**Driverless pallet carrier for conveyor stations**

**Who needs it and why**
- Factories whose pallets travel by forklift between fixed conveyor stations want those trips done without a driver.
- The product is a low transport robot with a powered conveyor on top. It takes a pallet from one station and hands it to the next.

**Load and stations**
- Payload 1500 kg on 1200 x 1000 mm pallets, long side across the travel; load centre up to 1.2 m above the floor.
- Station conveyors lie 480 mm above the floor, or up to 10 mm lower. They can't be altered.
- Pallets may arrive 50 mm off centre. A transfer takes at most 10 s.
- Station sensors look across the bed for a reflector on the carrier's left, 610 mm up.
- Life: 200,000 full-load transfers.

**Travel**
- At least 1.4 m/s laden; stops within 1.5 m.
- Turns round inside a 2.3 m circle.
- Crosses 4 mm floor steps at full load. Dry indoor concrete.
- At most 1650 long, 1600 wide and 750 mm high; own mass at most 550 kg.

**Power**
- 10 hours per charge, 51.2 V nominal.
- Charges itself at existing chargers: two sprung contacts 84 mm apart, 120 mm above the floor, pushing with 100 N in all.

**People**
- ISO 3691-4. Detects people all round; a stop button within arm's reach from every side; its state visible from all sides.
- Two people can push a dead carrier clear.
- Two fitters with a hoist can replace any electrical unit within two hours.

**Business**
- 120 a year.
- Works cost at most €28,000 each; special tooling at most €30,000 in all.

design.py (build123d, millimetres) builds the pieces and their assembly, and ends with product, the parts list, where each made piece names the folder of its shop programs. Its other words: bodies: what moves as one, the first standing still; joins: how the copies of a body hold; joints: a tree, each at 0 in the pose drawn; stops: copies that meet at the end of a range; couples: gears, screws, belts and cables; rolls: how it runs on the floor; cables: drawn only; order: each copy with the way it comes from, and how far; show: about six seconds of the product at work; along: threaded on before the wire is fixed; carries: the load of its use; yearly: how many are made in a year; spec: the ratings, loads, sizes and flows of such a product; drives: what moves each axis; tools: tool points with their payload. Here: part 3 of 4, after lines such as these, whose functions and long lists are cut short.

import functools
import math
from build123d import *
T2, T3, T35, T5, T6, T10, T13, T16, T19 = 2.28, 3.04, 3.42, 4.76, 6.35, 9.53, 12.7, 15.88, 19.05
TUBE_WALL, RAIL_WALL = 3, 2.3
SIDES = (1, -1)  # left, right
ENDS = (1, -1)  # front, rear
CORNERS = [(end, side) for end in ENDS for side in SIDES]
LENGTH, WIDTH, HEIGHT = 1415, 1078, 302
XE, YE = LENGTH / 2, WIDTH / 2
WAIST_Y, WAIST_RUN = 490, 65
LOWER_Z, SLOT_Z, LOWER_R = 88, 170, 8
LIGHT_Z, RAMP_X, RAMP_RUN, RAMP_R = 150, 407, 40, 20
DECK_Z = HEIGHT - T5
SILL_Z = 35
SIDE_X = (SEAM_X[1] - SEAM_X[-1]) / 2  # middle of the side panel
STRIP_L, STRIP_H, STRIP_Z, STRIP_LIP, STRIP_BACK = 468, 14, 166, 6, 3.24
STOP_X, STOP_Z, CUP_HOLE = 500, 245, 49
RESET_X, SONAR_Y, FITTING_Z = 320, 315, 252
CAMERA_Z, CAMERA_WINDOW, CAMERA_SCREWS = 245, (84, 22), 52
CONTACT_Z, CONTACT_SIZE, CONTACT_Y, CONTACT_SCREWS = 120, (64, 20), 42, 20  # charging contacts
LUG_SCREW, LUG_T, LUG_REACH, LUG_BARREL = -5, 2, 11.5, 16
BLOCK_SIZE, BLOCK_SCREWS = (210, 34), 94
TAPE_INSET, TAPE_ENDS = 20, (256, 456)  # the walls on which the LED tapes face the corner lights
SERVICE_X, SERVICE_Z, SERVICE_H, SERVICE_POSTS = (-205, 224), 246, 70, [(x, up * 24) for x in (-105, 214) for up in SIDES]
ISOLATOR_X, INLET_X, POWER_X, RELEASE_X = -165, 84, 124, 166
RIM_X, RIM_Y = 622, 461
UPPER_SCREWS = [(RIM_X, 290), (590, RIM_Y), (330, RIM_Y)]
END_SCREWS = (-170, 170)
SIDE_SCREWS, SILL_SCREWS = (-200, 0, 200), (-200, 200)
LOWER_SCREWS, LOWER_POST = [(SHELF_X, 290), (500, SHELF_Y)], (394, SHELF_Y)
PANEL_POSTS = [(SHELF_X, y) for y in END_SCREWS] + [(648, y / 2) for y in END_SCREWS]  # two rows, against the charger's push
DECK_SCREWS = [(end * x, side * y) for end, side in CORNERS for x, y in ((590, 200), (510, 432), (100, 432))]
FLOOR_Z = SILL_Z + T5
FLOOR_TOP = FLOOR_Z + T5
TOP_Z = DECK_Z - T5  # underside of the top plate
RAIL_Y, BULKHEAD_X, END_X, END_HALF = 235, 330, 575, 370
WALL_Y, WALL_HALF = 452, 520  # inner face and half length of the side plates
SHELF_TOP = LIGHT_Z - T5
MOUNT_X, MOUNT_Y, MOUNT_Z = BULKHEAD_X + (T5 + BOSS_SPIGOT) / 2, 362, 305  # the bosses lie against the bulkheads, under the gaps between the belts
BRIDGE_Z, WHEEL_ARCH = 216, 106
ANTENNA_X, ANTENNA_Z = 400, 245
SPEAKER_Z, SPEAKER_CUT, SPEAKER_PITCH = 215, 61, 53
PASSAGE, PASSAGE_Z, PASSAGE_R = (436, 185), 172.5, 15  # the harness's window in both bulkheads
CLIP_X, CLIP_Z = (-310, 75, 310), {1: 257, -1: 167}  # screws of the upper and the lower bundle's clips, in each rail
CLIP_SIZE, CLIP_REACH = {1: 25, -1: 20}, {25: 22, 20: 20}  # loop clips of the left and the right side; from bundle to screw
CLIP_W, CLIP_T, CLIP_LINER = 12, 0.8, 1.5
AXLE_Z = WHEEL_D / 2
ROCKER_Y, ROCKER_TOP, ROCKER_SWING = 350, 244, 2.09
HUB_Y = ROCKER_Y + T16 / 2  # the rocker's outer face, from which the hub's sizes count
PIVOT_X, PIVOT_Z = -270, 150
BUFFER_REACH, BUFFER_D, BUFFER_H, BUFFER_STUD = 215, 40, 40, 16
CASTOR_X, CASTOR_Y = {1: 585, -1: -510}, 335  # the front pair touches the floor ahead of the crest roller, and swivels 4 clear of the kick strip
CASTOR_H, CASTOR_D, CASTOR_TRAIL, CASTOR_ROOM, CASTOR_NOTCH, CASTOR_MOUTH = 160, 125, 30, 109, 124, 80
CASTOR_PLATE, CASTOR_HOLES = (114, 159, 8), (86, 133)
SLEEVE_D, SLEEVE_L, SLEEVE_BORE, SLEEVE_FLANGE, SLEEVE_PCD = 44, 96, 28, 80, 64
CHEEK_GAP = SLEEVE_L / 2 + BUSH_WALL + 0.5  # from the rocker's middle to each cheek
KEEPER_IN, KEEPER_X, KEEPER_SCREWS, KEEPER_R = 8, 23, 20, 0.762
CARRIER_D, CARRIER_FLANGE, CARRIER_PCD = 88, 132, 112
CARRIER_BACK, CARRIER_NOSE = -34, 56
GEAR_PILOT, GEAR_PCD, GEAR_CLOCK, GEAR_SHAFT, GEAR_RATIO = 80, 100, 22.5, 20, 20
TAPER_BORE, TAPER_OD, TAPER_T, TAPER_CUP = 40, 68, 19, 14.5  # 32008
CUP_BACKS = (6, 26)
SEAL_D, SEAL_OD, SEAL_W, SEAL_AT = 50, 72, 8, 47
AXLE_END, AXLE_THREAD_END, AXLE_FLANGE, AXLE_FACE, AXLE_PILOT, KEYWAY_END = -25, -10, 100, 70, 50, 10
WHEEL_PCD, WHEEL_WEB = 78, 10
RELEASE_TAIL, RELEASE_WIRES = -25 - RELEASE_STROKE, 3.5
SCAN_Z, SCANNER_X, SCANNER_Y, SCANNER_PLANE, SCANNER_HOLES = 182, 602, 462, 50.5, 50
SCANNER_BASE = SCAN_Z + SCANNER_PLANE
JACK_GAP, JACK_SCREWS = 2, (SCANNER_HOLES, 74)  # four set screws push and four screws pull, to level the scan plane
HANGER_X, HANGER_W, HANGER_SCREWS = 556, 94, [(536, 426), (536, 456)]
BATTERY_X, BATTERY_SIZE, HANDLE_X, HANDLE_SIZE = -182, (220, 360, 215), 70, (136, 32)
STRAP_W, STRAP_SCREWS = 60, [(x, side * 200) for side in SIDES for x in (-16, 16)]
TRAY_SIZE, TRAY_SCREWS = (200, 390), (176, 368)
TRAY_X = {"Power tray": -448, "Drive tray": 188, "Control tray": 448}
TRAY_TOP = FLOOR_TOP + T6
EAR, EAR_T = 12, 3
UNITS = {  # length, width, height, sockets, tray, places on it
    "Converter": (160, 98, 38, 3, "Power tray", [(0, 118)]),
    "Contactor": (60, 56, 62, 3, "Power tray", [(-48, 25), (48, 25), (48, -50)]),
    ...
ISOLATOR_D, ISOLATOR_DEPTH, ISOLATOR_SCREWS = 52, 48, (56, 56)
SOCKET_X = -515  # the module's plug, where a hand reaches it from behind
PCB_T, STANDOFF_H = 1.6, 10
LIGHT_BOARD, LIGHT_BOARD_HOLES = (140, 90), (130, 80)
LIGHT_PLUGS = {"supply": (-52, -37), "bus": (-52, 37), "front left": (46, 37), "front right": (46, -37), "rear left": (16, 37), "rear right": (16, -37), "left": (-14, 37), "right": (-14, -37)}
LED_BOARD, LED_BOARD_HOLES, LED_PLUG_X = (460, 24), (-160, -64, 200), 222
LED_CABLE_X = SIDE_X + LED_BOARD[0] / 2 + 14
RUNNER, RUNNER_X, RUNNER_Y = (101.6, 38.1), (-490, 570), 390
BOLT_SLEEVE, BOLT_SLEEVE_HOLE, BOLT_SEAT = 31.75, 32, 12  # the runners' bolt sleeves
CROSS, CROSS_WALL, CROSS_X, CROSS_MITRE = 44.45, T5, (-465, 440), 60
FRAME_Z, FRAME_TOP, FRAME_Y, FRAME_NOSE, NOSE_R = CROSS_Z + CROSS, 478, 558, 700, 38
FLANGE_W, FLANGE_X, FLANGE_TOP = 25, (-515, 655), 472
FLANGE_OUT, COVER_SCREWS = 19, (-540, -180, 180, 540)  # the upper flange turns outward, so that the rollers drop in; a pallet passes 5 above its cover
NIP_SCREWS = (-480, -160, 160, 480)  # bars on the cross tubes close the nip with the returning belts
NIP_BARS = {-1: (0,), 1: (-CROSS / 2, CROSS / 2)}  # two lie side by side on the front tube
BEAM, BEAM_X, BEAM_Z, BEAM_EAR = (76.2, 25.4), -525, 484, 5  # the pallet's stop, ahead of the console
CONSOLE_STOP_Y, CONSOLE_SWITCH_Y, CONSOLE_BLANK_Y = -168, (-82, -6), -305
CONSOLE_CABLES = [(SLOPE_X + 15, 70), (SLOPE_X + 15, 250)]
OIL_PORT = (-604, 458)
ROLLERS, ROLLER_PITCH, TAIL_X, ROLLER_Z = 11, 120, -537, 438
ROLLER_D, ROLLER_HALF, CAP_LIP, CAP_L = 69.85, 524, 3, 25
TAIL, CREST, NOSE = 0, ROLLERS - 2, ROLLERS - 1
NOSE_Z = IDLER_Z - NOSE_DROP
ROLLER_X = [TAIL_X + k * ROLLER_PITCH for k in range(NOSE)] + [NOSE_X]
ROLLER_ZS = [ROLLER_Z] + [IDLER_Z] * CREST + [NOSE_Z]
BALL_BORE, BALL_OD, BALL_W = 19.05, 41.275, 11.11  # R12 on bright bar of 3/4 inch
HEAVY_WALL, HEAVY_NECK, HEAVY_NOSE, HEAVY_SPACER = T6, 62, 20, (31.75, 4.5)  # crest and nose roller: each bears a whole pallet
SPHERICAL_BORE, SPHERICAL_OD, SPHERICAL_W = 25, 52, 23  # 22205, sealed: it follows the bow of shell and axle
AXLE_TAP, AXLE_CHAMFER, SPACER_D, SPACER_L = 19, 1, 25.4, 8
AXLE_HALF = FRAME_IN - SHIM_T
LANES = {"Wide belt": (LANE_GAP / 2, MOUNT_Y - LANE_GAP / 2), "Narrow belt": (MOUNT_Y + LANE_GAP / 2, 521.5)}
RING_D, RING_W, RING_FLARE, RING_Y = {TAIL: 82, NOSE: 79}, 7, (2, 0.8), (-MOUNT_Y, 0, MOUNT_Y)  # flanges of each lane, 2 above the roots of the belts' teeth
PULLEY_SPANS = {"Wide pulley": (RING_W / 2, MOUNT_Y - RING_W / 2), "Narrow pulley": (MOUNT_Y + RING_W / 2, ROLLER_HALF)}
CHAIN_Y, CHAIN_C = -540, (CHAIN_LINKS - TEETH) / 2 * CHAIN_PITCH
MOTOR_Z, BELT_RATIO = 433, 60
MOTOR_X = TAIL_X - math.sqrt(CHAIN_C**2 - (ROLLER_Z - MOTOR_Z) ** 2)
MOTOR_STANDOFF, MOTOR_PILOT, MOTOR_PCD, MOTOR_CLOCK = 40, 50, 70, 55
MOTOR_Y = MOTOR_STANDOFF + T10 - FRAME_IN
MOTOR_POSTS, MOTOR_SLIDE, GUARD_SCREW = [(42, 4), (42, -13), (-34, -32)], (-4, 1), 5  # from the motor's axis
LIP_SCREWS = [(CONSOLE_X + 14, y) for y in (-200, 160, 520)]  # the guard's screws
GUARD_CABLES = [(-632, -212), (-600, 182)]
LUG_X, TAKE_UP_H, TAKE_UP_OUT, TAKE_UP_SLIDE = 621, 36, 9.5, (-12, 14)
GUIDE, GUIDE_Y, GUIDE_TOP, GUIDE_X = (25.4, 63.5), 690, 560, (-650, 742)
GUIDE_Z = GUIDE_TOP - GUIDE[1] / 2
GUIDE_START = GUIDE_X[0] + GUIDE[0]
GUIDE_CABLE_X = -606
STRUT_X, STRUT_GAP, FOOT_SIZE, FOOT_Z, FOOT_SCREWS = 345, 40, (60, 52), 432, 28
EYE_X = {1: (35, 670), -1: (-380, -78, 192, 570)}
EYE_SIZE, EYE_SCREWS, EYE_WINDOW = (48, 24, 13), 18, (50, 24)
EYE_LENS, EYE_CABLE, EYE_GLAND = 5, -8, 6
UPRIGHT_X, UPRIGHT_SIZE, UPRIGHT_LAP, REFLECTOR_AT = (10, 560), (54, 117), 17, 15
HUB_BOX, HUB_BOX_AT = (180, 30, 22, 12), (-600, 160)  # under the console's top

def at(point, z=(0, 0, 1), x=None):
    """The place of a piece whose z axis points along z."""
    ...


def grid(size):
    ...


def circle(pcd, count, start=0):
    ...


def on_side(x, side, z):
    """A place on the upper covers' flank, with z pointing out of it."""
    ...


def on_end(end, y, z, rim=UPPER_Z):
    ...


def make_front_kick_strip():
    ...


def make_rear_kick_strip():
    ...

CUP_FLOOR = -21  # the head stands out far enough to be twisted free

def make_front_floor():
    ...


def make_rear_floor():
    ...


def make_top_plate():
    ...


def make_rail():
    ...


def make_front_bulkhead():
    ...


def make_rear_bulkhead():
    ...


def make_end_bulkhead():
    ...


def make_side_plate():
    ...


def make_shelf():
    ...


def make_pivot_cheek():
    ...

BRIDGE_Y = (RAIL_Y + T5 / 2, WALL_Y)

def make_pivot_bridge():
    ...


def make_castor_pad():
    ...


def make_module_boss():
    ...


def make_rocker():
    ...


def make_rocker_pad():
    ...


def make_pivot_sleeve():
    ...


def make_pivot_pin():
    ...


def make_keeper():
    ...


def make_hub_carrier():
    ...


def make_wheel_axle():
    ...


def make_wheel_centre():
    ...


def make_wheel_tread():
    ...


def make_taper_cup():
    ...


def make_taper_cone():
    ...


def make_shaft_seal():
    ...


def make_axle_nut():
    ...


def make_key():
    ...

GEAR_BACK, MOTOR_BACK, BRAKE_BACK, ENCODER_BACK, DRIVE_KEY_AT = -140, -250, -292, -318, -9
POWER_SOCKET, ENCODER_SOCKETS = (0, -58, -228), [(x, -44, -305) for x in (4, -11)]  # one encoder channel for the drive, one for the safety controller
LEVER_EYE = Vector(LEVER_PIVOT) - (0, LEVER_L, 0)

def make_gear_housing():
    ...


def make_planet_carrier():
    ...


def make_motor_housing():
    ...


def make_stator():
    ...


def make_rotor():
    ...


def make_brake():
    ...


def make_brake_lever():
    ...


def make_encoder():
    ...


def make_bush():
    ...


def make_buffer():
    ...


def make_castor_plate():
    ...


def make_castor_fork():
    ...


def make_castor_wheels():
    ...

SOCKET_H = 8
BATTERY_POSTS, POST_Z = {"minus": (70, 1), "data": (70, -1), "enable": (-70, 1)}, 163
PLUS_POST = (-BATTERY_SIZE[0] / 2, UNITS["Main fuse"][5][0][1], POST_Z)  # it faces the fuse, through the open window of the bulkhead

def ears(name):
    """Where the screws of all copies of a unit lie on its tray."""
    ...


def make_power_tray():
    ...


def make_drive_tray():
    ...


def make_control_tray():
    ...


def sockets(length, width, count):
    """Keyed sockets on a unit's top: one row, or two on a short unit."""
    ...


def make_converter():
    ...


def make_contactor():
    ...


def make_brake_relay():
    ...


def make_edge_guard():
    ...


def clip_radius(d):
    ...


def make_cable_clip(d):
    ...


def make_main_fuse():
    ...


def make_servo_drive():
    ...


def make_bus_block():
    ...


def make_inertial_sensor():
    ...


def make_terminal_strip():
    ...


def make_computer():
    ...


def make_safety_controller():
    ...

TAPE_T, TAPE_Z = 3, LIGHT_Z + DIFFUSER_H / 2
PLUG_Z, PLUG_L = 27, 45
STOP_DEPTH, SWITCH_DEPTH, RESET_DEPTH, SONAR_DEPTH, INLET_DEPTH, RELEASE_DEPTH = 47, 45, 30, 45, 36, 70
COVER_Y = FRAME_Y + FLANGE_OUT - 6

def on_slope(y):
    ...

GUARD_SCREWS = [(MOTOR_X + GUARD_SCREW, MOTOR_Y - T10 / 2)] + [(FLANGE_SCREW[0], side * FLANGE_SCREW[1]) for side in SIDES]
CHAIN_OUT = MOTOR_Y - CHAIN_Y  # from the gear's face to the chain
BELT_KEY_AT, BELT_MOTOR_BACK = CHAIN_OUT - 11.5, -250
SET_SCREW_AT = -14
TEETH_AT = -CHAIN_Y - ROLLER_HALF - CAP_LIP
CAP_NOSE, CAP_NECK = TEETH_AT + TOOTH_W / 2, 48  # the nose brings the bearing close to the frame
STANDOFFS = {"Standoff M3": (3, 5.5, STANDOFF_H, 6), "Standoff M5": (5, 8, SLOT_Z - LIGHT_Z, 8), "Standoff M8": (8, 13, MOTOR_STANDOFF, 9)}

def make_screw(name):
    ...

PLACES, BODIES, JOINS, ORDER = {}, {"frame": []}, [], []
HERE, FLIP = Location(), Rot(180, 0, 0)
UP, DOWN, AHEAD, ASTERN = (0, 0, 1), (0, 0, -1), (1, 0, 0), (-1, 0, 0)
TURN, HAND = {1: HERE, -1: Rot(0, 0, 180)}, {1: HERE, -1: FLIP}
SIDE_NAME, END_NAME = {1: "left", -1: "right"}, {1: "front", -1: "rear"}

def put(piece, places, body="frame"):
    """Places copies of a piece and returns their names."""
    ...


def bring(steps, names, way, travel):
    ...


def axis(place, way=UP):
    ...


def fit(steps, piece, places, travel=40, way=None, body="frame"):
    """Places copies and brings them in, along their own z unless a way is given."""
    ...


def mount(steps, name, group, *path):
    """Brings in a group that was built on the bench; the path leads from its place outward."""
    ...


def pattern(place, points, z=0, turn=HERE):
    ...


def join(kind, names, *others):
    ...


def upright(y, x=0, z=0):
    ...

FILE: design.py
def weld_frame(steps):
    floors = {1: fit(steps, "Front floor", Pos(0, 0, FLOOR_Z))[0]}
    rails = fit(steps, "Rail", [upright(side * RAIL_Y) for side in SIDES], 300, UP)
    floors[-1] = fit(steps, "Rear floor", Pos(0, 0, FLOOR_Z), way=DOWN)[0]
    walls = fit(steps, "Side plate", [upright(side * (WALL_Y + T35 / 2)) for side in SIDES], 300, UP)
    bulkheads = {end: fit(steps, f"{END_NAME[end].title()} bulkhead", at((end * BULKHEAD_X, 0, 0), AHEAD), 300, UP)[0] for end in ENDS}
    ends = fit(steps, "End bulkhead", [TURN[end] * at((END_X, 0, 0), AHEAD) for end in ENDS], 300, UP)
    webs = rails + walls + ends + list(bulkheads.values())
    for end, plate in zip(ENDS, ends):
        join("weld", rails + walls + [bulkheads[end], plate], floors[end])
        join("weld", rails, bulkheads[end], plate)
        join("weld", walls, bulkheads[end])
    for side, rail, wall in zip(SIDES, rails, walls):
        join("weld", fit(steps, "Castor pad", Pos(CASTOR_X[1], side * CASTOR_Y, CASTOR_H + T13 / 2) * HAND[side], 150, AHEAD), rail, wall, ends[0])
        cheeks = fit(steps, "Pivot cheek", [upright(side * ROCKER_Y + out * (CHEEK_GAP + T10 / 2), PIVOT_X, PIVOT_Z) for out in (side, -side)], 200, UP)
        bridge = fit(steps, "Pivot bridge", at((PIVOT_X, side * sum(BRIDGE_Y) / 2, BRIDGE_Z), AHEAD), 100, UP)
        join("weld", cheeks, bulkheads[-1])
        join("weld", bridge, rail, wall, *cheeks)
        webs += cheeks + bridge
    for end, plate in zip(ENDS, ends):
        join("weld", fit(steps, "Shelf", TURN[end] * Pos(0, 0, SHELF_TOP), 330, (end, 0, 0)), plate, *walls)
        join("weld", fit(steps, f"{END_NAME[end].title()} kick strip", TURN[end], 120, DOWN), floors[end])
    top = fit(steps, "Top plate", Pos(0, 0, TOP_Z))
    join("weld", webs, *top)
    for end in ENDS:
        join("weld", fit(steps, "Module boss", [Pos(end * MOUNT_X, side * MOUNT_Y, MOUNT_Z) for side in SIDES], 60), *top, bulkheads[end])


def fit_castor(steps, end, side, body):
    name, plate = f"{END_NAME[end]} {SIDE_NAME[side]} castor", Pos(CASTOR_X[end], side * CASTOR_Y, CASTOR_H)
    wheels = plate * Pos(-CASTOR_TRAIL, 0, CASTOR_D / 2 - CASTOR_H) * Rot(90, 0, 0)
    bring(steps, put("Castor plate", plate, body) + put("Castor fork", plate, name) + put("Castor wheels", wheels, name + " wheels"), DOWN, 180)
    fit(steps, "Cap screw M12x20", pattern(plate, grid(CASTOR_HOLES), -CASTOR_PLATE[2], FLIP), 140, body=body)


def hub_place(side):
    return at((0, side * HUB_Y, AXLE_Z), (0, side, 0), (side, 0, 0))

def fit_rocker(side):
    """A rocker with its hub, gear motor, wheel and rear castor."""
    arm, wheel, rotor = (f"{SIDE_NAME[side]} {part}" for part in ("rocker", "wheel", "rotor"))
    steps, hub, inward = [], hub_place(side), (0, -side, 0)
    plate = fit(steps, "Rocker", upright(side * ROCKER_Y), body=arm)
    join("weld", fit(steps, "Rocker pad", Pos(CASTOR_X[-1], side * CASTOR_Y, CASTOR_H), way=DOWN, body=arm), *plate)
    pivot = at((PIVOT_X, side * ROCKER_Y, PIVOT_Z), (0, side, 0))
    sleeve = fit(steps, "Pivot sleeve", pivot, 70, inward, arm)
    fit(steps, "Cap screw M6x20", pattern(pivot, circle(SLEEVE_PCD, 4, 45), -T16 / 2 - 10, FLIP), body=arm)
    for turn in (HERE, FLIP):
        join("press", fit(steps, "Pivot bush", pivot * turn * Pos(0, 0, SLEEVE_L / 2), body=arm), *sleeve)
    fit(steps, "Buffer", [Pos(PIVOT_X + end * BUFFER_REACH, side * ROCKER_Y, ROCKER_TOP) for end in ENDS], body=arm)
    carrier = fit(steps, "Hub carrier", hub, 100, inward, arm)
    fit(steps, "Cap screw M10x30", pattern(hub, circle(CARRIER_PCD, 4, 45)), body=arm)
    outer, inner = hub * Pos(0, 0, CUP_BACKS[1]), hub * Pos(0, 0, CUP_BACKS[0]) * FLIP
    cups, cones = put("Taper bearing cup", [outer, inner], arm), put("Taper bearing cone", [outer, inner], wheel)
    bring(steps, [cups[0], cones[0]], axis(outer), 50)
    join("press", cups + fit(steps, "Shaft seal", hub * Pos(0, 0, SEAL_AT), body=arm), *carrier)
    join("press", cones, *fit(steps, "Wheel axle", hub, 110, body=wheel))
    bring(steps, [cups[1], cones[1]], inward, 60)
    fit(steps, "Axle nut", inner * Pos(0, 0, TAPER_T), body=wheel)
    drive = []
    fixed = [name for piece in ("Gear housing", "Motor housing", "Motor stator", "Motor brake", "Motor encoder") for name in put(piece, hub, arm)]
    drive.append({"put": fixed + put("Planet carrier", hub, wheel) + put("Motor rotor", hub, rotor) + put("Brake lever", hub, f"{SIDE_NAME[side]} brake lever")})
    fit(drive, "Key", hub * Pos(0, 0, DRIVE_KEY_AT), 10, axis(hub, AHEAD), wheel)
    mount(steps, f"{SIDE_NAME[side]} gear motor", drive, (0, -60 * side, 0))
    fit(steps, "Cap screw M6x20", pattern(hub, circle(GEAR_PCD, 4, GEAR_CLOCK), CARRIER_BACK - 10, FLIP), 300, body=arm)
    bring(steps, put("Wheel centre", hub, wheel) + put("Wheel tread", hub, wheel), axis(hub), 70)
    fit(steps, "Cap screw M8x20", pattern(hub, circle(WHEEL_PCD, 6), AXLE_FACE + WHEEL_WEB), body=wheel)
    fit_castor(steps, -1, side, arm)
    mount(ORDER, arm, steps, (0, 0, -300))
    cheek = at((PIVOT_X, side * (ROCKER_Y + CHEEK_GAP + T10), PIVOT_Z), (0, side, 0))
    fit(ORDER, "Pivot pin", cheek, 180)
    ORDER.append({"put": put("Keeper", cheek * Pos(KEEPER_X, 0, 0)), "path": [[5, 0, 0], [0, 90 * side, 0]]})
    fit(ORDER, "Cap screw M6x12", pattern(cheek, [(KEEPER_X, up * KEEPER_SCREWS) for up in SIDES], T5))


def unit_place(name, copy=0):
    x, y = UNITS[name][5][copy]
    return Pos(TRAY_X[UNITS[name][4]] + x, y, TRAY_TOP)


def fit_board(steps, piece, seat, points):
    fit(steps, "Standoff M3", pattern(seat, points), 15)
    fit(steps, piece, seat * Pos(0, 0, STANDOFF_H))
    fit(steps, "Button screw M3x6", pattern(seat, points, STANDOFF_H + PCB_T), 15)


def fit_through(steps, piece, place, nut, wall):
    """A fitting that goes through a wall, with its nut behind."""
    fit(steps, piece, place, 60)
    fit(steps, nut, place * Pos(0, 0, -wall) * FLIP, 50)


def fit_stop_button(steps, body, place, wall):
    bring(steps, put(body, place) + put("Stop head", place), axis(place), 50)
    fit(steps, "Panel nut M22x1.5", place * Pos(0, 0, -wall) * FLIP, 20)
    fit(steps, "Stop contacts", place, 40, axis(place, DOWN))


SCANNER = at((SCANNER_X, SCANNER_Y, SCANNER_BASE), DOWN, (1, 1, 0))
SPEAKER = at((-END_X - T5, 0, SPEAKER_Z), ASTERN)


def clip_place(x, side, level):
    """On a standoff inside a rail; the loop of the upper clip hangs under its screw, that of the lower one stands over it."""
    screw_at = at((x, side * (RAIL_Y - T5 / 2 - STANDOFFS["Standoff M5"][2]), CLIP_Z[level]), (0, -side, 0), (0, 0, level))
    return screw_at * Pos(-CLIP_REACH[CLIP_SIZE[side]], 0)


def fit_cable_ways():
    for end in ENDS:
        fit(ORDER, "Edge guard", at((end * BULKHEAD_X, 0, PASSAGE_Z), AHEAD), 12, (-end, 0, 0))
    for side, d in CLIP_SIZE.items():
        for x in CLIP_X:  # down through the top plate's windows, then outward to the rail
            clips, path = [clip_place(x, side, level) for level in CLIP_Z], [[0, -60 * side, 0], [-60 if x == CLIP_X[-1] else 60, 0, 0], [0, 0, 160]]
            ORDER.append({"put": put("Standoff M5", [clip * Pos(CLIP_REACH[d], 0, -STANDOFFS["Standoff M5"][2]) for clip in clips]), "path": path})
            ORDER.append({"put": put(f"Cable clip {d}", clips), "path": path})
            ORDER.append({"put": put("Button screw M5x10", [clip * Pos(CLIP_REACH[d], 0, 2 * CLIP_T) for clip in clips]), "path": path})


def fit_electrics():
    for name, x in TRAY_X.items():
        steps, seat = [], Pos(x, 0, TRAY_TOP)
        fit(steps, name, Pos(x, 0, FLOOR_TOP))
        for unit in [unit for unit in UNITS if UNITS[unit][4] == name]:
            fit(steps, unit, [unit_place(unit, k) for k in range(len(UNITS[unit][5]))], 100)
            fit(steps, "Button screw M4x8", pattern(seat, ears(unit), EAR_T), 15)
        if name == "Control tray":
            fit_board(steps, "Light board", seat, grid(LIGHT_BOARD_HOLES))
        mount(ORDER, name.lower(), steps, (0, 0, 280))
        fit(ORDER, "Button screw M5x12", pattern(seat, grid(TRAY_SCREWS)), 15)
    fit(ORDER, "Battery tray", Pos(BATTERY_X, 0, FLOOR_TOP), 280)
    seat = Pos(BATTERY_X, 0, FLOOR_TOP + T3)
    fit(ORDER, "Battery", seat, 280)
    fit(ORDER, "Battery strap", seat, 280)
    fit(ORDER, "Button screw M5x12", pattern(seat, STRAP_SCREWS, T3), 15)
    for end in ENDS:
        steps, turn = [], TURN[end]
        fit(steps, "Scanner hanger", turn)
        bring(steps, put("Scanner", turn * SCANNER) + put("Scanner window", turn * SCANNER), DOWN, 40)
        base = turn * Pos(SCANNER_X, SCANNER_Y, SCANNER_BASE)
        fit(steps, "Set screw M5x8", pattern(base, grid(JACK_SCREWS), 8), 15)
        fit(steps, "Button screw M5x16", pattern(base, grid((SCANNER_HOLES, SCANNER_HOLES)), JACK_GAP + T5), 20)
        mount(ORDER, f"{END_NAME[end]} scanner", steps, (140 * end, 140 * end, 0))
        fit(ORDER, "Countersunk screw M5x10", pattern(turn, HANGER_SCREWS, DECK_Z), 15)
    fit(ORDER, "Speaker", SPEAKER, 50)
    fit(ORDER, "Button screw M3x6", pattern(SPEAKER, grid((SPEAKER_PITCH, SPEAKER_PITCH)), 1.5), 15)
    for side in SIDES:
        wall = lambda x, z: at((x, side * (WALL_Y + T35), z), (0, side, 0))
        fit_through(ORDER, "Antenna", wall(side * ANTENNA_X, ANTENNA_Z), "Panel nut M12x1", T35)
        fit(ORDER, "Wide grommet", wall(LED_CABLE_X, STRIP_Z), 10)
        fit_board(ORDER, "LED board", wall(SIDE_X, STRIP_Z), [(x, 0) for x in LED_BOARD_HOLES])


SERVICE_STAND = STANDOFFS["Standoff M5"][2] + T35
SERVICE = at((0, WALL_Y + T35 + SERVICE_STAND, SERVICE_Z), (0, 1, 0))
ISOLATOR = SERVICE * Pos(ISOLATOR_X, 0, -T35)


def fit_service_plate():
    steps, release = [], SERVICE * Pos(RELEASE_X, 0)
    fit(ORDER, "Standoff M5", pattern(SERVICE, SERVICE_POSTS, -SERVICE_STAND), 20)
    fit(steps, "Service plate", SERVICE)
    fit(steps, "Isolator", ISOLATOR, 40, axis(ISOLATOR, DOWN))
    fit(steps, "Button screw M4x6", pattern(ISOLATOR, grid(ISOLATOR_SCREWS), -EAR_T, FLIP), 15)
    for piece, x in (("Charge inlet", INLET_X), ("Power button", POWER_X)):
        fit_through(steps, piece, SERVICE * Pos(x, 0), "Panel nut M22x1", T35)
    bring(steps, put("Release body", release) + put("Release handle", release, "brake release"), axis(release), RELEASE_DEPTH + 10)
    fit(steps, "Panel nut M22x1", release * Pos(0, 0, -T35) * FLIP, RELEASE_DEPTH)
    mount(ORDER, "service plate", steps, (0, 110, 0))
    fit(ORDER, "Countersunk screw M5x10", pattern(SERVICE, SERVICE_POSTS), 15)


CONTACTS = on_end(1, 0, CONTACT_Z, LOWER_Z) * Pos(0, 0, -T5)
CONTACT_PLACES = [CONTACTS * TURN[side] * Pos(CONTACT_Y, 0) for side in SIDES]
LUG_PLACES = [contact * Pos(LUG_SCREW, 0) * FLIP for contact in CONTACT_PLACES]
CAMERA = on_end(1, 0, CAMERA_Z) * Pos(0, 0, -T5)


def fit_lower_skin():
    for end, strip_name in zip(ENDS, ("Front kick strip-1", "Rear kick strip-1")):
        join("glue", fit(ORDER, f"{END_NAME[end].title()} bumper", TURN[end], 90, DOWN), strip_name)
        posts = [(LOWER_POST[0], side * LOWER_POST[1]) for side in SIDES] + PANEL_POSTS
        fit(ORDER, "Standoff M5", pattern(TURN[end], posts, SHELF_TOP), 20)
        for side in SIDES:
            steps, corner, hand = [], f"{END_NAME[end]} {SIDE_NAME[side]}", SIDE_NAME[end * side].title()
            cover = fit(steps, f"Lower {corner} cover", HERE)
            carrier = fit(steps, "Light carrier", Pos(0, 0, TAPE_Z) * TURN[end] * HAND[end * side], way=UP)
            join("glue", fit(steps, f"{hand} LED tape", TURN[end]), *carrier)
            join("glue", carrier + fit(steps, f"{corner.capitalize()} light", TURN[end]), *cover)
            mount(ORDER, f"lower {corner} corner", steps, (150 * end, 150 * side, 0))
            fit(ORDER, "Button screw M5x10", pattern(HERE, [(end * x, side * y) for x, y in LOWER_SCREWS], LIGHT_Z), 15)
        if end > 0:
            steps = []
            fit(steps, "Contact block", CONTACTS)
            fit(steps, "Charge contact", CONTACT_PLACES)
            fit(steps, "Button screw M5x16", pattern(CONTACTS, [(side * CONTACT_Y + k * CONTACT_SCREWS, 0) for k, side in CORNERS], -10, FLIP))
            fit(steps, "Cable lug", LUG_PLACES)
            fit(steps, "Button screw M6x8", [lug * Pos(0, 0, LUG_T) for lug in LUG_PLACES])
            fit(steps, "Lower front panel", HERE, 140, AHEAD)
            fit(steps, "Countersunk screw M5x16", pattern(CONTACTS, [(side * BLOCK_SCREWS, 0) for side in SIDES], T5))
            mount(ORDER, "charging panel", steps, (140, 0, 0))
        else:
            fit(ORDER, "Lower rear panel", TURN[end], 140, ASTERN)
        fit(ORDER, "Button screw M5x10", pattern(TURN[end], posts, SLOT_Z), 15)


def fit_upper_skin():
    for end, side in CORNERS:
        steps, corner, cup = [], f"{END_NAME[end]} {SIDE_NAME[side]}", on_side(end * STOP_X, side, STOP_Z)
        fit(steps, f"Upper {corner} cover", HERE)
        fit_through(steps, "Stop cup", cup, "Lock nut M48", T5)
        fit_stop_button(steps, "Stop body", cup * Pos(0, 0, CUP_FLOOR), 3)
        fit_through(steps, "Sonar", on_end(end, side * SONAR_Y, FITTING_Z), "Panel nut M22x1", T5)
        if end > 0:
            fit_through(steps, "Reset button", on_side(RESET_X, side, FITTING_Z), "Panel nut M22x1", T5)
        mount(ORDER, f"upper {corner} corner", steps, (100 * end, 175 * side, 0))
        fit(ORDER, "Countersunk screw M5x10", pattern(HERE, [(end * x, side * y) for x, y in UPPER_SCREWS], HEIGHT), 15)
    steps = []
    fit(steps, "Upper front panel", HERE)
    fit(steps, "Camera", CAMERA, 40, axis(CAMERA, DOWN))
    fit(steps, "Countersunk screw M5x10", pattern(CAMERA, [(side * CAMERA_SCREWS, 0) for side in SIDES], T5))
    mount(ORDER, "camera panel", steps, (0, 0, 120))
    fit(ORDER, "Upper rear panel", TURN[-1], 120)
    fit(ORDER, "Countersunk screw M5x10", pattern(HERE, [(end * RIM_X, y) for end in ENDS for y in END_SCREWS], HEIGHT), 15)
    for side in SIDES:
        steps, seat = [], Pos(SIDE_X, 0, 0) * TURN[side]
        panel = fit(steps, "Service panel" if side > 0 else "Side panel", seat)
        join("glue", fit(steps, "Side light", seat * at((0, WAIST_Y - T5, STRIP_Z), (0, 1, 0)), 20, (0, -side, 0)), *panel)
        mount(ORDER, f"{SIDE_NAME[side]} side", steps, (0, 110 * side, 0))
        fit(ORDER, "Countersunk screw M5x10", pattern(seat, [(x, RIM_Y) for x in SIDE_SCREWS], HEIGHT), 15)
        fit(ORDER, "Countersunk screw M5x10", pattern(seat, [(x, RIM_Y) for x in SILL_SCREWS], SILL_Z, FLIP), 15)
    steps = []
    fit(steps, "Deck", Pos(0, 0, DECK_Z))
    fit_through(steps, "Module socket", Pos(SOCKET_X, 0, HEIGHT), "Lock nut M25", T5)
    mount(ORDER, "deck", steps, (0, 0, 70))
    fit(ORDER, "Countersunk screw M5x10", pattern(HERE, DECK_SCREWS, HEIGHT), 15)


CHAIN = at((MOTOR_X, CHAIN_Y, MOTOR_Z), (0, -1, 0), (TAIL_X - MOTOR_X, 0, ROLLER_Z - MOTOR_Z))
BELT_MOTOR = upright(MOTOR_Y, MOTOR_X, MOTOR_Z)
SENSOR_HUB = at((*HUB_BOX_AT, FRAME_TOP - T2), DOWN, (0, 1, 0))
END_EYE = at((GUIDE_START - TUBE_WALL, 0, GUIDE_Z), ASTERN)


def on_frame(x, side, z):
    return at((x, side * FRAME_Y, z), (0, side, 0))


def fit_conveyor_frame(steps):
    middles = [Pos(0, side * RUNNER_Y, MOUNT_Z + RUNNER[1] / 2) * HAND[side] for side in SIDES]
    runners = fit(steps, "Runner", middles)
    for runner, side in zip(runners, SIDES):
        join("weld", fit(steps, "Bolt sleeve", [Pos(end * MOUNT_X, side * MOUNT_Y, MOUNT_Z) for end in ENDS], 50), runner)
    tops = [Pos(x, 0, FRAME_Z) * Rot(0, 0, 90) for x in CROSS_X]
    crosses = [fit(steps, name, top * Pos(0, 0, -CROSS / 2))[0] for name, top in zip(("Rear cross tube", "Front cross tube"), tops)]
    frames = [fit(steps, f"{SIDE_NAME[side].title()} side frame", HERE)[0] for side in SIDES]
    join("weld", runners + frames, *crosses)
    join("weld", fit(steps, "Console", HERE, 220, ASTERN), *frames)
    beam = fit(steps, "Stop beam", Pos(BEAM_X - BEAM[0] / 2, 0, BEAM_Z + BEAM[1] / 2) * Rot(0, 0, 90))
    join("weld", beam, *frames)
    for side, frame in zip(SIDES, frames):
        join("weld", fit(steps, "Strut pad", [on_frame(end * STRUT_X, side, FOOT_Z) for end in ENDS]), frame)
        join("weld", fit(steps, "Take-up lug", at((LUG_X, side * (FRAME_Y + TAKE_UP_OUT), NOSE_Z), AHEAD, (0, side, 0)), way=(0, side, 0)), frame)
    for runner, middle in zip(runners, middles):
        for x, way in zip(RUNNER_X, (ASTERN, AHEAD)):
            join("press", fit(steps, "Runner plug", middle * at((x, 0, 0), way)), runner)
    for top, bars in zip(tops, NIP_BARS.values()):
        for seat in pattern(top, [(0, y) for y in bars]):
            fit(steps, "Nip bar", seat)
            fit(steps, "Countersunk screw M5x10", pattern(seat, [(x, 0) for x in NIP_SCREWS], T5), 15)
    fit_stop_button(steps, "Console stop body", on_slope(CONSOLE_STOP_Y), T2)
    for y in CONSOLE_SWITCH_Y:
        fit_through(steps, "Selector switch", on_slope(y), "Panel nut M22x1", T2)
    join("snap", fit(steps, "Blanking plug", on_slope(CONSOLE_BLANK_Y), 15), "Console-1")
    join("snap", fit(steps, "Port plug", upright(-FRAME_Y, *OIL_PORT), 15), frames[1])
    fit(steps, "Grommet", pattern(HERE, CONSOLE_CABLES, FRAME_TOP), 10)
    fit(steps, "Sensor hub", SENSOR_HUB)
    fit(steps, "Button screw M3x6", pattern(SENSOR_HUB, [(end * (HUB_BOX[0] + EAR) / 2, 0) for end in ENDS], EAR_T), 15)


def fit_belt_drive(steps):
    drive, sprocket = [], CHAIN * Rot(0, 0, -30)
    output = sprocket * Pos(0, 0, -CHAIN_OUT)
    fit(drive, "Motor plate", BELT_MOTOR)
    fit(drive, "Standoff M8", pattern(BELT_MOTOR, MOTOR_POSTS, T10), 20)
    unit = put("Belt gear case", BELT_MOTOR) + put("Belt motor stator", BELT_MOTOR) + put("Belt motor rotor", BELT_MOTOR, "conveyor rotor")
    bring(drive, unit + put("Belt gear output", output, "conveyor drive"), (0, 1, 0), 60)
    fit(drive, "Cap screw M6x20", pattern(BELT_MOTOR, circle(MOTOR_PCD, 4, MOTOR_CLOCK), T10), 30)
    fit(drive, "Key", output * Pos(0, 0, BELT_KEY_AT), 10, axis(output, AHEAD), "conveyor drive")
    fit(drive, "Motor sprocket", sprocket, body="conveyor drive")
    fit(drive, "Set screw M6x12", sprocket * at((0, GEAR_SHAFT / 2 + 12, SET_SCREW_AT), (0, 1, 0)), 15, body="conveyor drive")
    mount(steps, "conveyor gear motor", drive, (0, 0, -150))
    fit(steps, "Button screw M8x16", pattern(BELT_MOTOR, MOTOR_POSTS, MOTOR_Y + FRAME_Y), 25)


def fit_roller(module, k):
    steps, body, x, z = [], f"roller {k + 1}", ROLLER_X[k], ROLLER_ZS[k]
    middle, across = upright(0, x, z), lambda y, side: at((x, side * y, z), (0, side, 0))
    kind, nose, width, spacer = ("Heavy", HEAVY_NOSE, SPHERICAL_W, HEAVY_SPACER[1]) if k >= CREST else ("Roller", CAP_NOSE, BALL_W, SPACER_L)
    shell = fit(steps, f"{kind} tube", middle, body=body)
    sleeves = [("Pulley flange" if k == TAIL else "Belt ring", y) for y in RING_Y * (k in RING_D)]
    sleeves += [(name, side * sum(span) / 2) for name, span in PULLEY_SPANS.items() for side in SIDES] * (k == TAIL)
    for name, y in sorted(sleeves, key=lambda sleeve: sleeve[1]):  # slid on one after the other, with retaining compound; a toothed gauge lines the pulleys up
        join("glue", fit(steps, name, middle * Pos(0, 0, y), ROLLER_HALF - y + MOUNT_Y, body=body), *shell)
    for side in SIDES:
        face = across(ROLLER_HALF + CAP_LIP, side)
        if k == TAIL and side < 0:
            cap = fit(steps, "Sprocket cap", CHAIN * Pos(CHAIN_C, 0, -TEETH_AT) * Rot(0, 0, -90), body=body)
        else:
            cap = fit(steps, "Tail cap" if k == TAIL else f"{kind} cap", face, body=body)
        seat = face * Pos(0, 0, nose - width)
        outer, _ = bring(steps, put(f"{kind} bearing outer", seat, body) + put(f"{kind} bearing inner", seat), axis(face), 40)
        join("press", shell + [outer], *cap)
    fit(steps, f"{kind} axle", middle, 2 * FRAME_Y)
    for side in SIDES:
        fit(steps, f"{kind} spacer", across(AXLE_HALF - spacer, side), 20)
    mount(module, body, steps, *[(60, 0, 0)] * (k == TAIL), (0, 0, 100))  # the tail roller goes in under the stop beam
    for side in SIDES:
        fit(module, "Shim", across(AXLE_HALF, side), 40, AHEAD if k == TAIL else UP)
        outside = on_frame(x, side, z)
        if k < NOSE:
            fit(module, "Button screw M10x20", outside)
        else:
            fit(module, "Take-up block", outside)
            fit(module, "Button screw M10x35", outside * Pos(0, 0, T16))
            jack, line = [], lambda x: at((x, side * (FRAME_Y + TAKE_UP_OUT), NOSE_Z), ASTERN)
            fit(jack, "Set screw M8x50", line(x - TAKE_UP_H / 2 - 50))  # threaded all along, so that its lock nut follows the whole take-up
            fit(jack, "Thin nut M8", line(LUG_X), 50, AHEAD)
            mount(module, f"{SIDE_NAME[side]} take-up screw", jack, (-30, 0, 0))


def fit_belts(steps):
    steps.append({"put": put("Chain", CHAIN), "in_place": "threaded"})  # led open round both sprockets, and closed from below by its connecting link
    for name, (y0, y1) in LANES.items():  # each is led open round the rollers and closed by the pins of its joint
        steps.append({"put": put(name, [Pos(TAIL_X, side * (y0 + y1) / 2, ROLLER_Z) for side in SIDES]), "in_place": "threaded"})
    guard, seat = [], Pos(0, 0, FRAME_Z)
    fit(guard, "Chain guard", seat)
    fit(guard, "Grommet", pattern(seat, GUARD_CABLES), 10)
    mount(steps, "guard", guard, (0, 0, -30))
    fit(steps, "Button screw M5x10", pattern(seat, GUARD_SCREWS, -T2, FLIP), 15)
    fit(steps, "Button screw M4x6", pattern(seat, LIP_SCREWS, -T2, FLIP), 15)
    join("glue", fit(steps, "Fender", at((BEAM_X, 0, BEAM_Z + BEAM[1] / 2), AHEAD)), "Stop beam-1")


def on_guide(x, side):
    return at((x, side * GUIDE_Y, GUIDE_Z), (0, side, 0))


def fit_eyes(steps, eyes, wall):
    ears_at = [(end * EYE_SCREWS, 0) for end in ENDS]
    fit(steps, "Photo-eye", eyes)
    fit(steps, "Button screw M4x20", [place for eye in eyes for place in pattern(eye, ears_at, EYE_SIZE[2])])
    fit(steps, "Nut M4", [place for eye in eyes for place in pattern(eye, ears_at, -wall, FLIP)])


def fit_guides(module):
    steps, feet = [], {}
    stop = fit(steps, "Stop rail", END_EYE * Pos(0, 0, -TUBE_WALL))
    for side in SIDES:
        middle = Pos(0, side * (GUIDE_Y - GUIDE[0] / 2), GUIDE_Z)
        rail = fit(steps, f"{SIDE_NAME[side].title()} guide rail", middle, way=AHEAD)
        join("weld", rail, *stop)
        feet[side] = [on_frame(end * STRUT_X, side, FOOT_Z) * Pos(0, 0, T19) for end in ENDS]
        for end, place in zip(ENDS, feet[side]):
            struts = fit(steps, "Strut", [TURN[side] * at((side * end * STRUT_X + k * STRUT_GAP / 2, 0, 0), AHEAD) for k in ENDS], way=DOWN)
            join("weld", struts, *rail, *fit(steps, "Strut foot", place, way=(0, -side, 0)))
    posts = [at((x, GUIDE_Y, GUIDE_TOP), (0, 1, 0), ASTERN) for x in UPRIGHT_X]
    join("weld", fit(steps, "Upright", posts), "Left guide rail-1")
    for side in SIDES:
        join("press", fit(steps, "Rail plug", at((GUIDE_X[1], side * (GUIDE_Y - GUIDE[0] / 2), GUIDE_Z), AHEAD)), f"{SIDE_NAME[side].title()} guide rail-1")
        fit(steps, "Grommet", at((GUIDE_CABLE_X, side * (GUIDE_Y - GUIDE[0] / 2), GUIDE_TOP - GUIDE[1]), DOWN), 10)
        fit_eyes(steps, [on_guide(x, side) for x in EYE_X[side]], RAIL_WALL)
    fit_eyes(steps, [END_EYE], TUBE_WALL)
    for post in posts:
        seat = post * Pos(0, REFLECTOR_AT) * Rot(0, 180, 0)
        fit(steps, "Reflector", seat)
        fit(steps, "Button screw M4x10", pattern(seat, [(end * EYE_SCREWS, 0) for end in ENDS], 5))
    mount(module, "guide frame", steps, (0, 0, 120))
    for side in SIDES:
        fit(module, "Button screw M8x16", [place for sole in feet[side] for place in pattern(sole, [(0, up * FOOT_SCREWS / 2) for up in SIDES], T5)], 25)


def fit_conveyor():
    """The module is built and run on the bench, and goes on and off whole."""
    module = []
    fit_conveyor_frame(module)
    for k in range(ROLLERS):
        fit_roller(module, k)
    fit_belt_drive(module)
    fit_belts(module)
    fit_guides(module)
    for side in SIDES:
        flange = Pos(sum(FLANGE_X) / 2, 0, FLANGE_TOP) * TURN[side]
        fit(module, "Cover strip", flange)
        fit(module, "Countersunk screw M4x8", pattern(flange, [(x, COVER_Y) for x in COVER_SCREWS], T3), 15)
    mount(ORDER, "conveyor", module, (0, 0, 80))
    for end, side in CORNERS:  # each bolt goes in over its runner, and a long key reaches it between belts and rollers
        seat, path = Pos(end * MOUNT_X, side * MOUNT_Y, MOUNT_Z + BOLT_SEAT), [[0, 0, 55], [0, side * 240, 0]]
        ORDER.append({"put": put("Washer M12", seat), "path": path})
        ORDER.append({"put": put("Module bolt", seat * Pos(0, 0, 2.5)), "path": path})
    fit(ORDER, "Module plug", Pos(SOCKET_X, 0, HEIGHT), 30)


weld_frame(ORDER)
for side in SIDES:
    fit_rocker(side)
    fit_castor(ORDER, 1, side, "frame")
fit_cable_ways()
fit_electrics()
fit_service_plate()
fit_lower_skin()
fit_upper_skin()
fit_conveyor()


# ---- Harness. Power runs past the battery on the left, signals on the right.
# Two bundles run along each rail in rubber-lined clips, and pass the bulkheads inside rubber edge guards.
# A cable of several cores is one line, and the ties between the clips are left out

CABLES = []
RED, DARK, GREY, YELLOW, GREEN, ORANGE = (f"{colour} rubber" for colour in ("red", "black", "grey", "yellow", "green", "orange"))


def cable(d, finish, *corners, start=(), end="frame", bend=4):
    """A cable through the corners, bent at so many diameters where there is room; start and end name the bodies on which its first points and its last lie."""
    line = [Vector(p) for p in corners]
    ways, spans = [(b - a).normalized() for a, b in zip(line, line[1:])], [(b - a).length for a, b in zip(line, line[1:])]
    room = [span if k in (0, len(spans) - 1) else span / 2 for k, span in enumerate(spans)]
    stations = [(line[0], ways[0])]
    for k in range(1, len(line) - 1):
        lead = min(max(bend * d * math.tan(math.radians(ways[k - 1].get_angle(ways[k]) / 2)), 2 * d), room[k - 1], room[k])
        stations += [(line[k] - ways[k - 1] * lead, ways[k - 1]), (line[k] + ways[k] * lead, ways[k])]
    stations.append((line[-1], ways[-1]))
    kept = [(p, way) for (p, way), (before, _) in zip(stations, [(Vector(), None)] + stations) if (p - before).length > 0.1]
    bodies = [*start, *["frame"] * (len(kept) - len(start) - 1), end]
    through = [[body, [round(v, 2) for v in p], [round(v, 4) for v in way]] for body, (p, way) in zip(bodies, kept)]
    CABLES.append({"d": d, "finish": finish, "through": through})


def point(place, x=0, y=0, z=0):
    return (place * Pos(x, y, z)).position


def port(unit, k, copy=0):
    length, width, height, count = UNITS[unit][:4]
    return point(unit_place(unit, copy), *sockets(length, width, count)[k], height + SOCKET_H)


def light_port(name):
    return Vector(TRAY_X["Control tray"], 0, TRAY_TOP + STANDOFF_H + PCB_T) + Vector(LIGHT_PLUGS[name])


def battery_port(name):
    x, side = BATTERY_POSTS[name]
    return Vector(BATTERY_X + x, side * (BATTERY_SIZE[1] + SOCKET_H) / 2, FLOOR_TOP + T3 + POST_Z)


BUNDLES = {  # side and level: where each cable lies, outward and upward from the bundle's middle
    (1, 1): {"switched": (7.3, 0), "fused": (0.5, -7.4), "minus": (7.3, 0), "module power": (-3, 2), "left stop": (5, 8), "left sonar": (0, 10.3), "speaker": (-5, 8.5)},
    (1, -1): {"bus": (3, 6.5), "charging": (-2, -2.5), "control": (2, -9), "return": (-4, -9), "left tape": (9.5, 0)},
    (-1, 1): {"module signals": (-1, -2), "right stop": (4.5, 3), "right sonar": (0, 7.5), "antenna": (-4.5, 5), "battery data": (2, -7.5)},
    (-1, -1): {"scanner stop": (0, 7), "scanner data": (6.7, 1.8), "right tape": (6.5, -4), "brake coils": (-7.5, 2), "coil 1": (-2, 1), "coil 2": (-6.5, -3), "coil 3": (-3.5, -7), "brakes": (2, -7)},
}


def lane(name):
    """The height at which a cable runs through the clips, and its y."""
    side, level = next(key for key, cables in BUNDLES.items() if name in cables)
    middle, (outward, upward) = point(clip_place(0, side, level), z=clip_radius(CLIP_SIZE[side])), BUNDLES[side, level][name]
    return middle.Z + upward, middle.Y + side * outward


def drop(socket, z, y=None):
    """From a height down into a socket; with a lane's y, across from that lane first."""
    return [(socket.X, y, z)] * (y is not None) + [(socket.X, socket.Y, z), socket]


def link(a, b, z, y=None):
    return drop(a, z, y)[::-1] + drop(b, z, y)


def inward(source, x, socket, z, y=None):
    """From a fitting in the skin: through the rail's window at x, and on to a socket."""
    return [(x, source.Y, source.Z), (x, socket.Y if y is None else y, z)] + drop(socket, z, y)

def wire_power():
    plus, minus = point(Pos(BATTERY_X - SOCKET_H / 2, 0, FLOOR_TOP + T3), *PLUS_POST), battery_port("minus")
    cable(10, RED, plus, *drop(port("Main fuse", 1), plus.Z))
    z, y = lane("minus")
    cable(10, DARK, minus, (minus.X, 214, minus.Z), (-40, 214, minus.Z), (30, y, z), *drop(port("Bus block", 1), z, y), bend=3)
    fused, switched = (point(ISOLATOR, x, 0, -ISOLATOR_DEPTH) for x in (12, -12))  # the isolator's studs
    for stud, socket, (z, y) in ((fused, port("Main fuse", 0), lane("fused")), (switched, port("Contactor", 0), lane("switched"))):
        cable(10, RED, stud, (stud.X, ROCKER_Y - 20, stud.Z), (stud.X, y, z), *drop(socket, z, y))
    cable(10, RED, *link(port("Contactor", 2), port("Contactor", 0, 1), 155))
    cable(10, RED, *link(port("Contactor", 2, 1), port("Bus block", 0), *lane("bus")))
    cable(8, RED, *link(port("Contactor", 0, 2), port("Contactor", 0), 168))
    for side, finish, x, (z, y), socket in ((1, RED, 552, lane("charging"), port("Contactor", 2, 2)), (-1, DARK, 540, (172, None), port("Bus block", 2))):
        lug = point(LUG_PLACES[side < 0], LUG_REACH, 0, LUG_BARREL)
        cable(8, finish, lug, (x, lug.Y, lug.Z), (x, lug.Y, z), *[(x, y, z), (-350, y, z)] * (side > 0), *drop(socket, z))
    plus, minus, pilot = (point(SERVICE, INLET_X + x, y, -INLET_DEPTH) for x, y in ((-4, 2), (4, 2), (0, -5)))
    cable(5, RED, plus, (plus.X, 400, plus.Z), (fused.X + 22, 400, fused.Z), fused)
    cable(5, DARK, minus, (minus.X, 400, minus.Z), (112, 290, 214), (112, 170, 214), *drop(port("Bus block", 2), 214))
    cable(4, YELLOW, pilot, (pilot.X, 410, pilot.Z), (215, 300, 214), (215, 150, 214), *drop(port("Safety controller", 15), 214))
    button, enable = point(SERVICE, POWER_X, 0, -RESET_DEPTH), battery_port("enable")
    cable(4, GREY, button, (button.X, 300, button.Z), (button.X, 223, enable.Z), (enable.X, 223, enable.Z), enable)
    for copy, (k, z) in enumerate(((5, 152), (4, 140), (3, 136))):
        cable(9, DARK, *link(port("Bus block", k), port("Servo drive", 5, copy), z))
    cable(4, RED, *link(port("Contactor", 0), port("Converter", 0), 140))
    cable(4, DARK, *link(port("Converter", 1), port("Bus block", 2), *lane("return")))
    cable(6, GREY, *link(port("Converter", 2), port("Terminal strip", 0), *lane("control")))
    loads = ((port("Computer", 0), 160), (port("Safety controller", 5), 166), (port("Router", 2), 178), (light_port("supply"), 120), (port("Servo drive", 6, 1), 136))
    for k, (socket, z) in enumerate(loads, 1):
        cable(5, GREY, *link(port("Terminal strip", k), socket, z))
    cable(5, GREY, *link(port("Servo drive", 7, 1), port("Servo drive", 7, 2), 146))  # 24 V for the logic, from drive to drive
    cable(5, GREY, *link(port("Servo drive", 6, 2), port("Servo drive", 6), 130))
    cable(4, GREY, *link(port("Converter", 2), port("Brake relay", 2), 142))  # the brakes' only supply: through the relay, then from drive to drive
    cable(4, GREY, *link(port("Brake relay", 0), port("Servo drive", 8, 1), *lane("brakes")))
    cable(4, GREY, *link(port("Servo drive", 9, 1), port("Servo drive", 9, 2), 128))
    cable(4, GREY, *link(port("Servo drive", 8, 2), port("Servo drive", 8), 128))


def wire_motors():
    for copy, side in enumerate(SIDES):
        hub, arm = hub_place(side), f"{SIDE_NAME[side]} rocker"
        sinks = (port("Servo drive", 0, copy), port("Servo drive", 1, copy), port("Safety controller", 12 + copy))
        for source, socket, d, finish, z in zip((POWER_SOCKET, *ENCODER_SOCKETS[::side]), sinks, (10, 6, 6), (ORANGE, GREEN, YELLOW), (228, 240, 252 - 7 * copy)):
            plug = point(hub, *source)
            cable(d, finish, plug, (plug.X, plug.Y, z), *drop(socket, z), start=[arm])
        eye, stop, pull = point(hub, *LEVER_EYE + (0, 0, -5)), point(hub, LEVER_EYE.X, LEVER_EYE.Y, BRAKE_BACK - 10), point(SERVICE, RELEASE_X + RELEASE_WIRES * side, 0, RELEASE_TAIL)
        turn = -12 * side  # Bowden cable of the brake's hand release
        cable(5, DARK, eye, stop, (eye.X, turn, eye.Z), (pull.X, turn, pull.Z), (pull.X, RAIL_Y, 234), pull - (0, 50, 0), pull, start=[f"{SIDE_NAME[side]} brake lever", arm, arm], end="brake release", bend=10)
    switch = point(SERVICE, RELEASE_X, 6, -RELEASE_DEPTH)
    cable(4, YELLOW, switch, (switch.X, 380, switch.Z), (200, 260, 236), (200, 150, 236), *drop(port("Safety controller", 14), 236))
    for side, d, finish, socket, (z, y) in ((1, 8, ORANGE, port("Servo drive", 0, 2), lane("module power")), (-1, 7, YELLOW, port("Safety controller", 4), lane("module signals"))):
        cable(d, finish, (SOCKET_X, 5 * side, HEIGHT - 24), (SOCKET_X, 5 * side, 250), (SOCKET_X + 65, y, z), *drop(socket, z, y))
    cable(5, YELLOW, *link(port("Safety controller", 3), port("Servo drive", 4, 1), 190))
    cable(5, YELLOW, *link(port("Servo drive", 3, 1), port("Servo drive", 3, 2), 152))  # torque off and CAN, from drive to drive
    cable(5, YELLOW, *link(port("Servo drive", 2, 2), port("Servo drive", 2), 140))
    cable(5, GREEN, *link(port("Computer", 1), port("Servo drive", 4), 146))
    for copy in range(3):
        cable(4, YELLOW, *link(port("Safety controller", copy), port("Contactor", 1, copy), *lane(f"coil {copy + 1}")))
    output, (z, y) = port("Safety controller", 16), lane("brake coils")
    cable(4, YELLOW, *drop(output, 156)[::-1], (365, output.Y, 156), (365, -170, 156), (365, y, z), *drop(port("Brake relay", 1), z, y))


def wire_sensors():
    for k, (end, side) in enumerate(CORNERS):
        way = lambda name, z: lane(f"{SIDE_NAME[side]} {name}") if end < 0 else (z, None)
        button = on_side(end * STOP_X, side, STOP_Z) * Pos(0, 0, CUP_FLOOR)
        contacts = point(button, -14 * end, 0, -STOP_DEPTH)
        past = [contacts - (0, 50 * side, 0), Vector(-385, 390 * side, 252)] * (end < 0)  # over the rocker, ahead of its crest
        last = (past or [contacts])[-1]
        cable(5, YELLOW, contacts, *past, *inward(last, last.X, port("Safety controller", 6 + k), *way("stop", 232 + 4 * side))[1:])
        if end > 0:
            reset, terminal = point(on_side(RESET_X, side, FITTING_Z), z=-RESET_DEPTH), point(button, -19, 0, -26)
            cable(4, YELLOW, reset, (reset.X, terminal.Y, reset.Z), terminal)
        sonar = point(on_end(end, side * SONAR_Y, FITTING_Z), z=-SONAR_DEPTH)
        cable(4, DARK, sonar, *inward(sonar, end * (528 + 6 * side), port("Computer", (9, 8, 7, 6)[k]), *way("sonar", 258)))
        tape, socket = Vector(end * (XE - TAPE_INSET + TAPE_T / 2), side * TAPE_ENDS[0], TAPE_Z), light_port(f"{END_NAME[end]} {SIDE_NAME[side]}")
        z, y = way("tape", TAPE_Z)
        onward = [(-480, y, z)] * (end < 0) + drop(socket, z, y)
        cable(4, GREY, tape, (tape.X, side * 188, TAPE_Z), (end * 550, side * 188, TAPE_Z), *onward)
    for k, end in enumerate(ENDS):
        for y, finish, socket, name in ((8, YELLOW, port("Safety controller", 10 + k), "scanner stop"), (-8, GREEN, port("Router", 4 + k), "scanner data")):
            back, z = point(TURN[end] * SCANNER, -52, y, 20), 222 + y / 2
            turn = back - Vector(end, end) * 22
            rail = Vector(turn.X - 18 * end, 265 * end, z)
            onward = [(rail.X, -215, z), (-440, *lane(name)[::-1]), *drop(socket, *lane(name))] if end < 0 else inward(rail, rail.X, socket, z)[1:]
            cable(6, finish, back, turn, (turn.X, 325 * end, turn.Z), rail, *onward)
    for k, side in enumerate(SIDES):
        plug, socket = Vector(SIDE_X + LED_PLUG_X, side * (WALL_Y + T35 + STANDOFF_H + PCB_T + 3), STRIP_Z), light_port(SIDE_NAME[side])
        cable(4, GREY, plug, (LED_CABLE_X, plug.Y, STRIP_Z), (LED_CABLE_X, side * 400, STRIP_Z), (240, side * 300, 152), (240, side * 200, 152), *drop(socket, 152, side * 200))
        stud = Vector(side * ANTENNA_X, side * (WALL_Y + T35 - 14), ANTENNA_Z)
        cable(3, DARK, stud, (stud.X, side * 400, stud.Z), *inward(Vector(stud.X, side * 350, 262), stud.X, port("Router", k), *(lane("antenna") if side < 0 else (256, None))))
    camera = point(CAMERA, z=-28)
    cable(5, DARK, camera, (620, 0, camera.Z), (620, port("Computer", 11).Y, camera.Z), *drop(port("Computer", 11), camera.Z))
    coil = point(SPEAKER, 22.5, 0, -26)
    z, y = lane("speaker")
    cable(4, DARK, coil, (coil.X, y, z), *drop(port("Computer", 4), z, y))
    data = battery_port("data")
    z, y = lane("battery data")
    cable(4, GREEN, data, (data.X, y, data.Z), (30, y, z), *drop(port("Computer", 3), z, y))
    cable(4, DARK, *link(port("Inertial sensor", 0), port("Computer", 2), 208))
    cable(4, GREEN, *link(light_port("bus"), port("Computer", 5), 132))
    cable(5, GREEN, *link(port("Router", 3), port("Computer", 10), 140))


def wire_module():
    ports = [point(SENSOR_HUB, x, y, HUB_BOX[2] + SOCKET_H) for x, y in sockets(*HUB_BOX[:2], HUB_BOX[3])]
    tail, level = point(BELT_MOTOR, z=BELT_MOTOR_BACK), HEIGHT + PLUG_Z
    plug = lambda y, hole: [(SOCKET_X - PLUG_L, y, level), (SOCKET_X - PLUG_L - 40, y, level), (*hole, level)]
    cable(8, DARK, *plug(-4, GUARD_CABLES[0]), (*GUARD_CABLES[0], tail.Z), tail)
    cable(7, DARK, *plug(4, GUARD_CABLES[1]), ports[7])
    for k, (y, depth) in enumerate(((CONSOLE_SWITCH_Y[1], SWITCH_DEPTH), (CONSOLE_SWITCH_Y[0], SWITCH_DEPTH), (CONSOLE_STOP_Y, STOP_DEPTH))):
        z = 418 - 6 * k
        cable(4, DARK, point(on_slope(y), z=-depth), point(on_slope(y), z=-depth - 20), (ports[k].X, y + 30, z), *drop(ports[k], z))
    floor = GUIDE_TOP - GUIDE[1]
    under = floor - 8
    for side, hole, inputs in zip((-1, 1), CONSOLE_CABLES, (ports[3:], ports[9:])):  # inside the rail, under the stop rail and down through the console
        middle, leads = side * (GUIDE_Y - GUIDE[0] / 2), []
        for eye_x, (u, v) in zip(EYE_X[side], grid((3.2, 3.2))):
            x, y = GUIDE_CABLE_X + u, middle + v
            leads.append([point(on_guide(eye_x, side), EYE_CABLE, 0, -EYE_GLAND), (eye_x + EYE_CABLE, middle, GUIDE_Z), (eye_x - 40, y, floor + 14 + u), (x, y, floor + 14 + u), (x, y, under + u), (hole[0] + u, y - side * 40, under + v)])
        if side > 0:
            leads.append([point(END_EYE, EYE_CABLE, 0, -EYE_GLAND), point(END_EYE, EYE_CABLE, 0, -16), point(END_EYE, 30, GUIDE_Z - under, -16)])
        for k, (lead, (u, v), socket) in enumerate(zip(leads, grid((3.2, 3.2)), inputs)):
            down, z = Vector(hole) + (u, v), 432 - 4 * k
            cable(3, DARK, *lead, (down.X, down.Y, under + v), (down.X, down.Y, z), *drop(socket, z))


wire_power()
wire_motors()
wire_sensors()
wire_module()


def copies(piece, part):
    return [place * part for place in PLACES[piece]]


if __name__ == "__main__":
    assembly = Compound(children=[
        *copies("Front floor", make_front_floor()),  # Front floor
        *copies("Rail", make_rail()),  # Rail
        *copies("Rear floor", make_rear_floor()),  # Rear floor
        *copies("Side plate", make_side_plate()),  # Side plate
        *copies("Front bulkhead", make_front_bulkhead()),  # Front bulkhead
        *copies("Rear bulkhead", make_rear_bulkhead()),  # Rear bulkhead
        *copies("End bulkhead", make_end_bulkhead()),  # End bulkhead
        *copies("Castor pad", make_castor_pad()),  # Castor pad
        *copies("Pivot cheek", make_pivot_cheek()),  # Pivot cheek
        *copies("Pivot bridge", make_pivot_bridge()),  # Pivot bridge
        *copies("Shelf", make_shelf()),  # Shelf
        *copies("Front kick strip", make_front_kick_strip()),  # Front kick strip
        *copies("Rear kick strip", make_rear_kick_strip()),  # Rear kick strip
        *copies("Top plate", make_top_plate()),  # Top plate
        *copies("Module boss", make_module_boss()),  # Module boss
        *copies("Rocker", make_rocker()),  # Rocker
        *copies("Rocker pad", make_rocker_pad()),  # Rocker pad
        *copies("Pivot sleeve", make_pivot_sleeve()),  # Pivot sleeve
        *copies("Cap screw M6x20", make_screw("ISO4762 M6x20")),  # Cap screw M6x20
        *copies("Pivot bush", make_bush()),  # Pivot bush
        *copies("Buffer", make_buffer()),  # Buffer
        *copies("Hub carrier", make_hub_carrier()),  # Hub carrier
        *copies("Cap screw M10x30", make_screw("ISO4762 M10x30")),  # Cap screw M10x30
        *copies("Taper bearing cup", make_taper_cup()),  # Taper bearing cup
        *copies("Taper bearing cone", make_taper_cone()),  # Taper bearing cone
        *copies("Shaft seal", make_shaft_seal()),  # Shaft seal
        *copies("Wheel axle", make_wheel_axle()),  # Wheel axle
        *copies("Axle nut", make_axle_nut()),  # Axle nut
        *copies("Gear housing", make_gear_housing()),  # Gear housing
        *copies("Motor housing", make_motor_housing()),  # Motor housing
        *copies("Motor stator", make_stator()),  # Motor stator
        *copies("Motor brake", make_brake()),  # Motor brake
        *copies("Motor encoder", make_encoder()),  # Motor encoder
        *copies("Planet carrier", make_planet_carrier()),  # Planet carrier
        *copies("Motor rotor", make_rotor()),  # Motor rotor
        *copies("Brake lever", make_brake_lever()),  # Brake lever
        *copies("Key", make_key()),  # Key
        *copies("Wheel centre", make_wheel_centre()),  # Wheel centre
        *copies("Wheel tread", make_wheel_tread()),  # Wheel tread
        *copies("Cap screw M8x20", make_screw("ISO4762 M8x20")),  # Cap screw M8x20
        *copies("Castor plate", make_castor_plate()),  # Castor plate
        *copies("Castor fork", make_castor_fork()),  # Castor fork
        *copies("Castor wheels", make_castor_wheels()),  # Castor wheels
        *copies("Cap screw M12x20", make_screw("ISO4762 M12x20")),  # Cap screw M12x20
        *copies("Pivot pin", make_pivot_pin()),  # Pivot pin
        *copies("Keeper", make_keeper()),  # Keeper
        *copies("Cap screw M6x12", make_screw("ISO4762 M6x12")),  # Cap screw M6x12
        *copies("Edge guard", make_edge_guard()),  # Edge guard
        *copies("Cable clip 25", make_cable_clip(25)),  # Cable clip 25
        *copies("Cable clip 20", make_cable_clip(20)),  # Cable clip 20
        *copies("Power tray", make_power_tray()),  # Power tray
        *copies("Converter", make_converter()),  # Converter
        *copies("Button screw M4x8", make_screw("ISO7380 M4x8")),  # Button screw M4x8
        *copies("Contactor", make_contactor()),  # Contactor
        *copies("Brake relay", make_brake_relay()),  # Brake relay
        *copies("Main fuse", make_main_fuse()),  # Main fuse
        *copies("Button screw M5x10", make_screw("ISO7380 M5x10")),  # Button screw M5x10
        *copies("Drive tray", make_drive_tray()),  # Drive tray
        *copies("Servo drive", make_servo_drive()),  # Servo drive
        *copies("Bus block", make_bus_block()),  # Bus block
        *copies("Inertial sensor", make_inertial_sensor()),  # Inertial sensor
        *copies("Terminal strip", make_terminal_strip()),  # Terminal strip
        *copies("Control tray", make_control_tray()),  # Control tray
        *copies("Computer", make_computer()),  # Computer
        *copies("Safety controller", make_safety_controller()),  # Safety controller
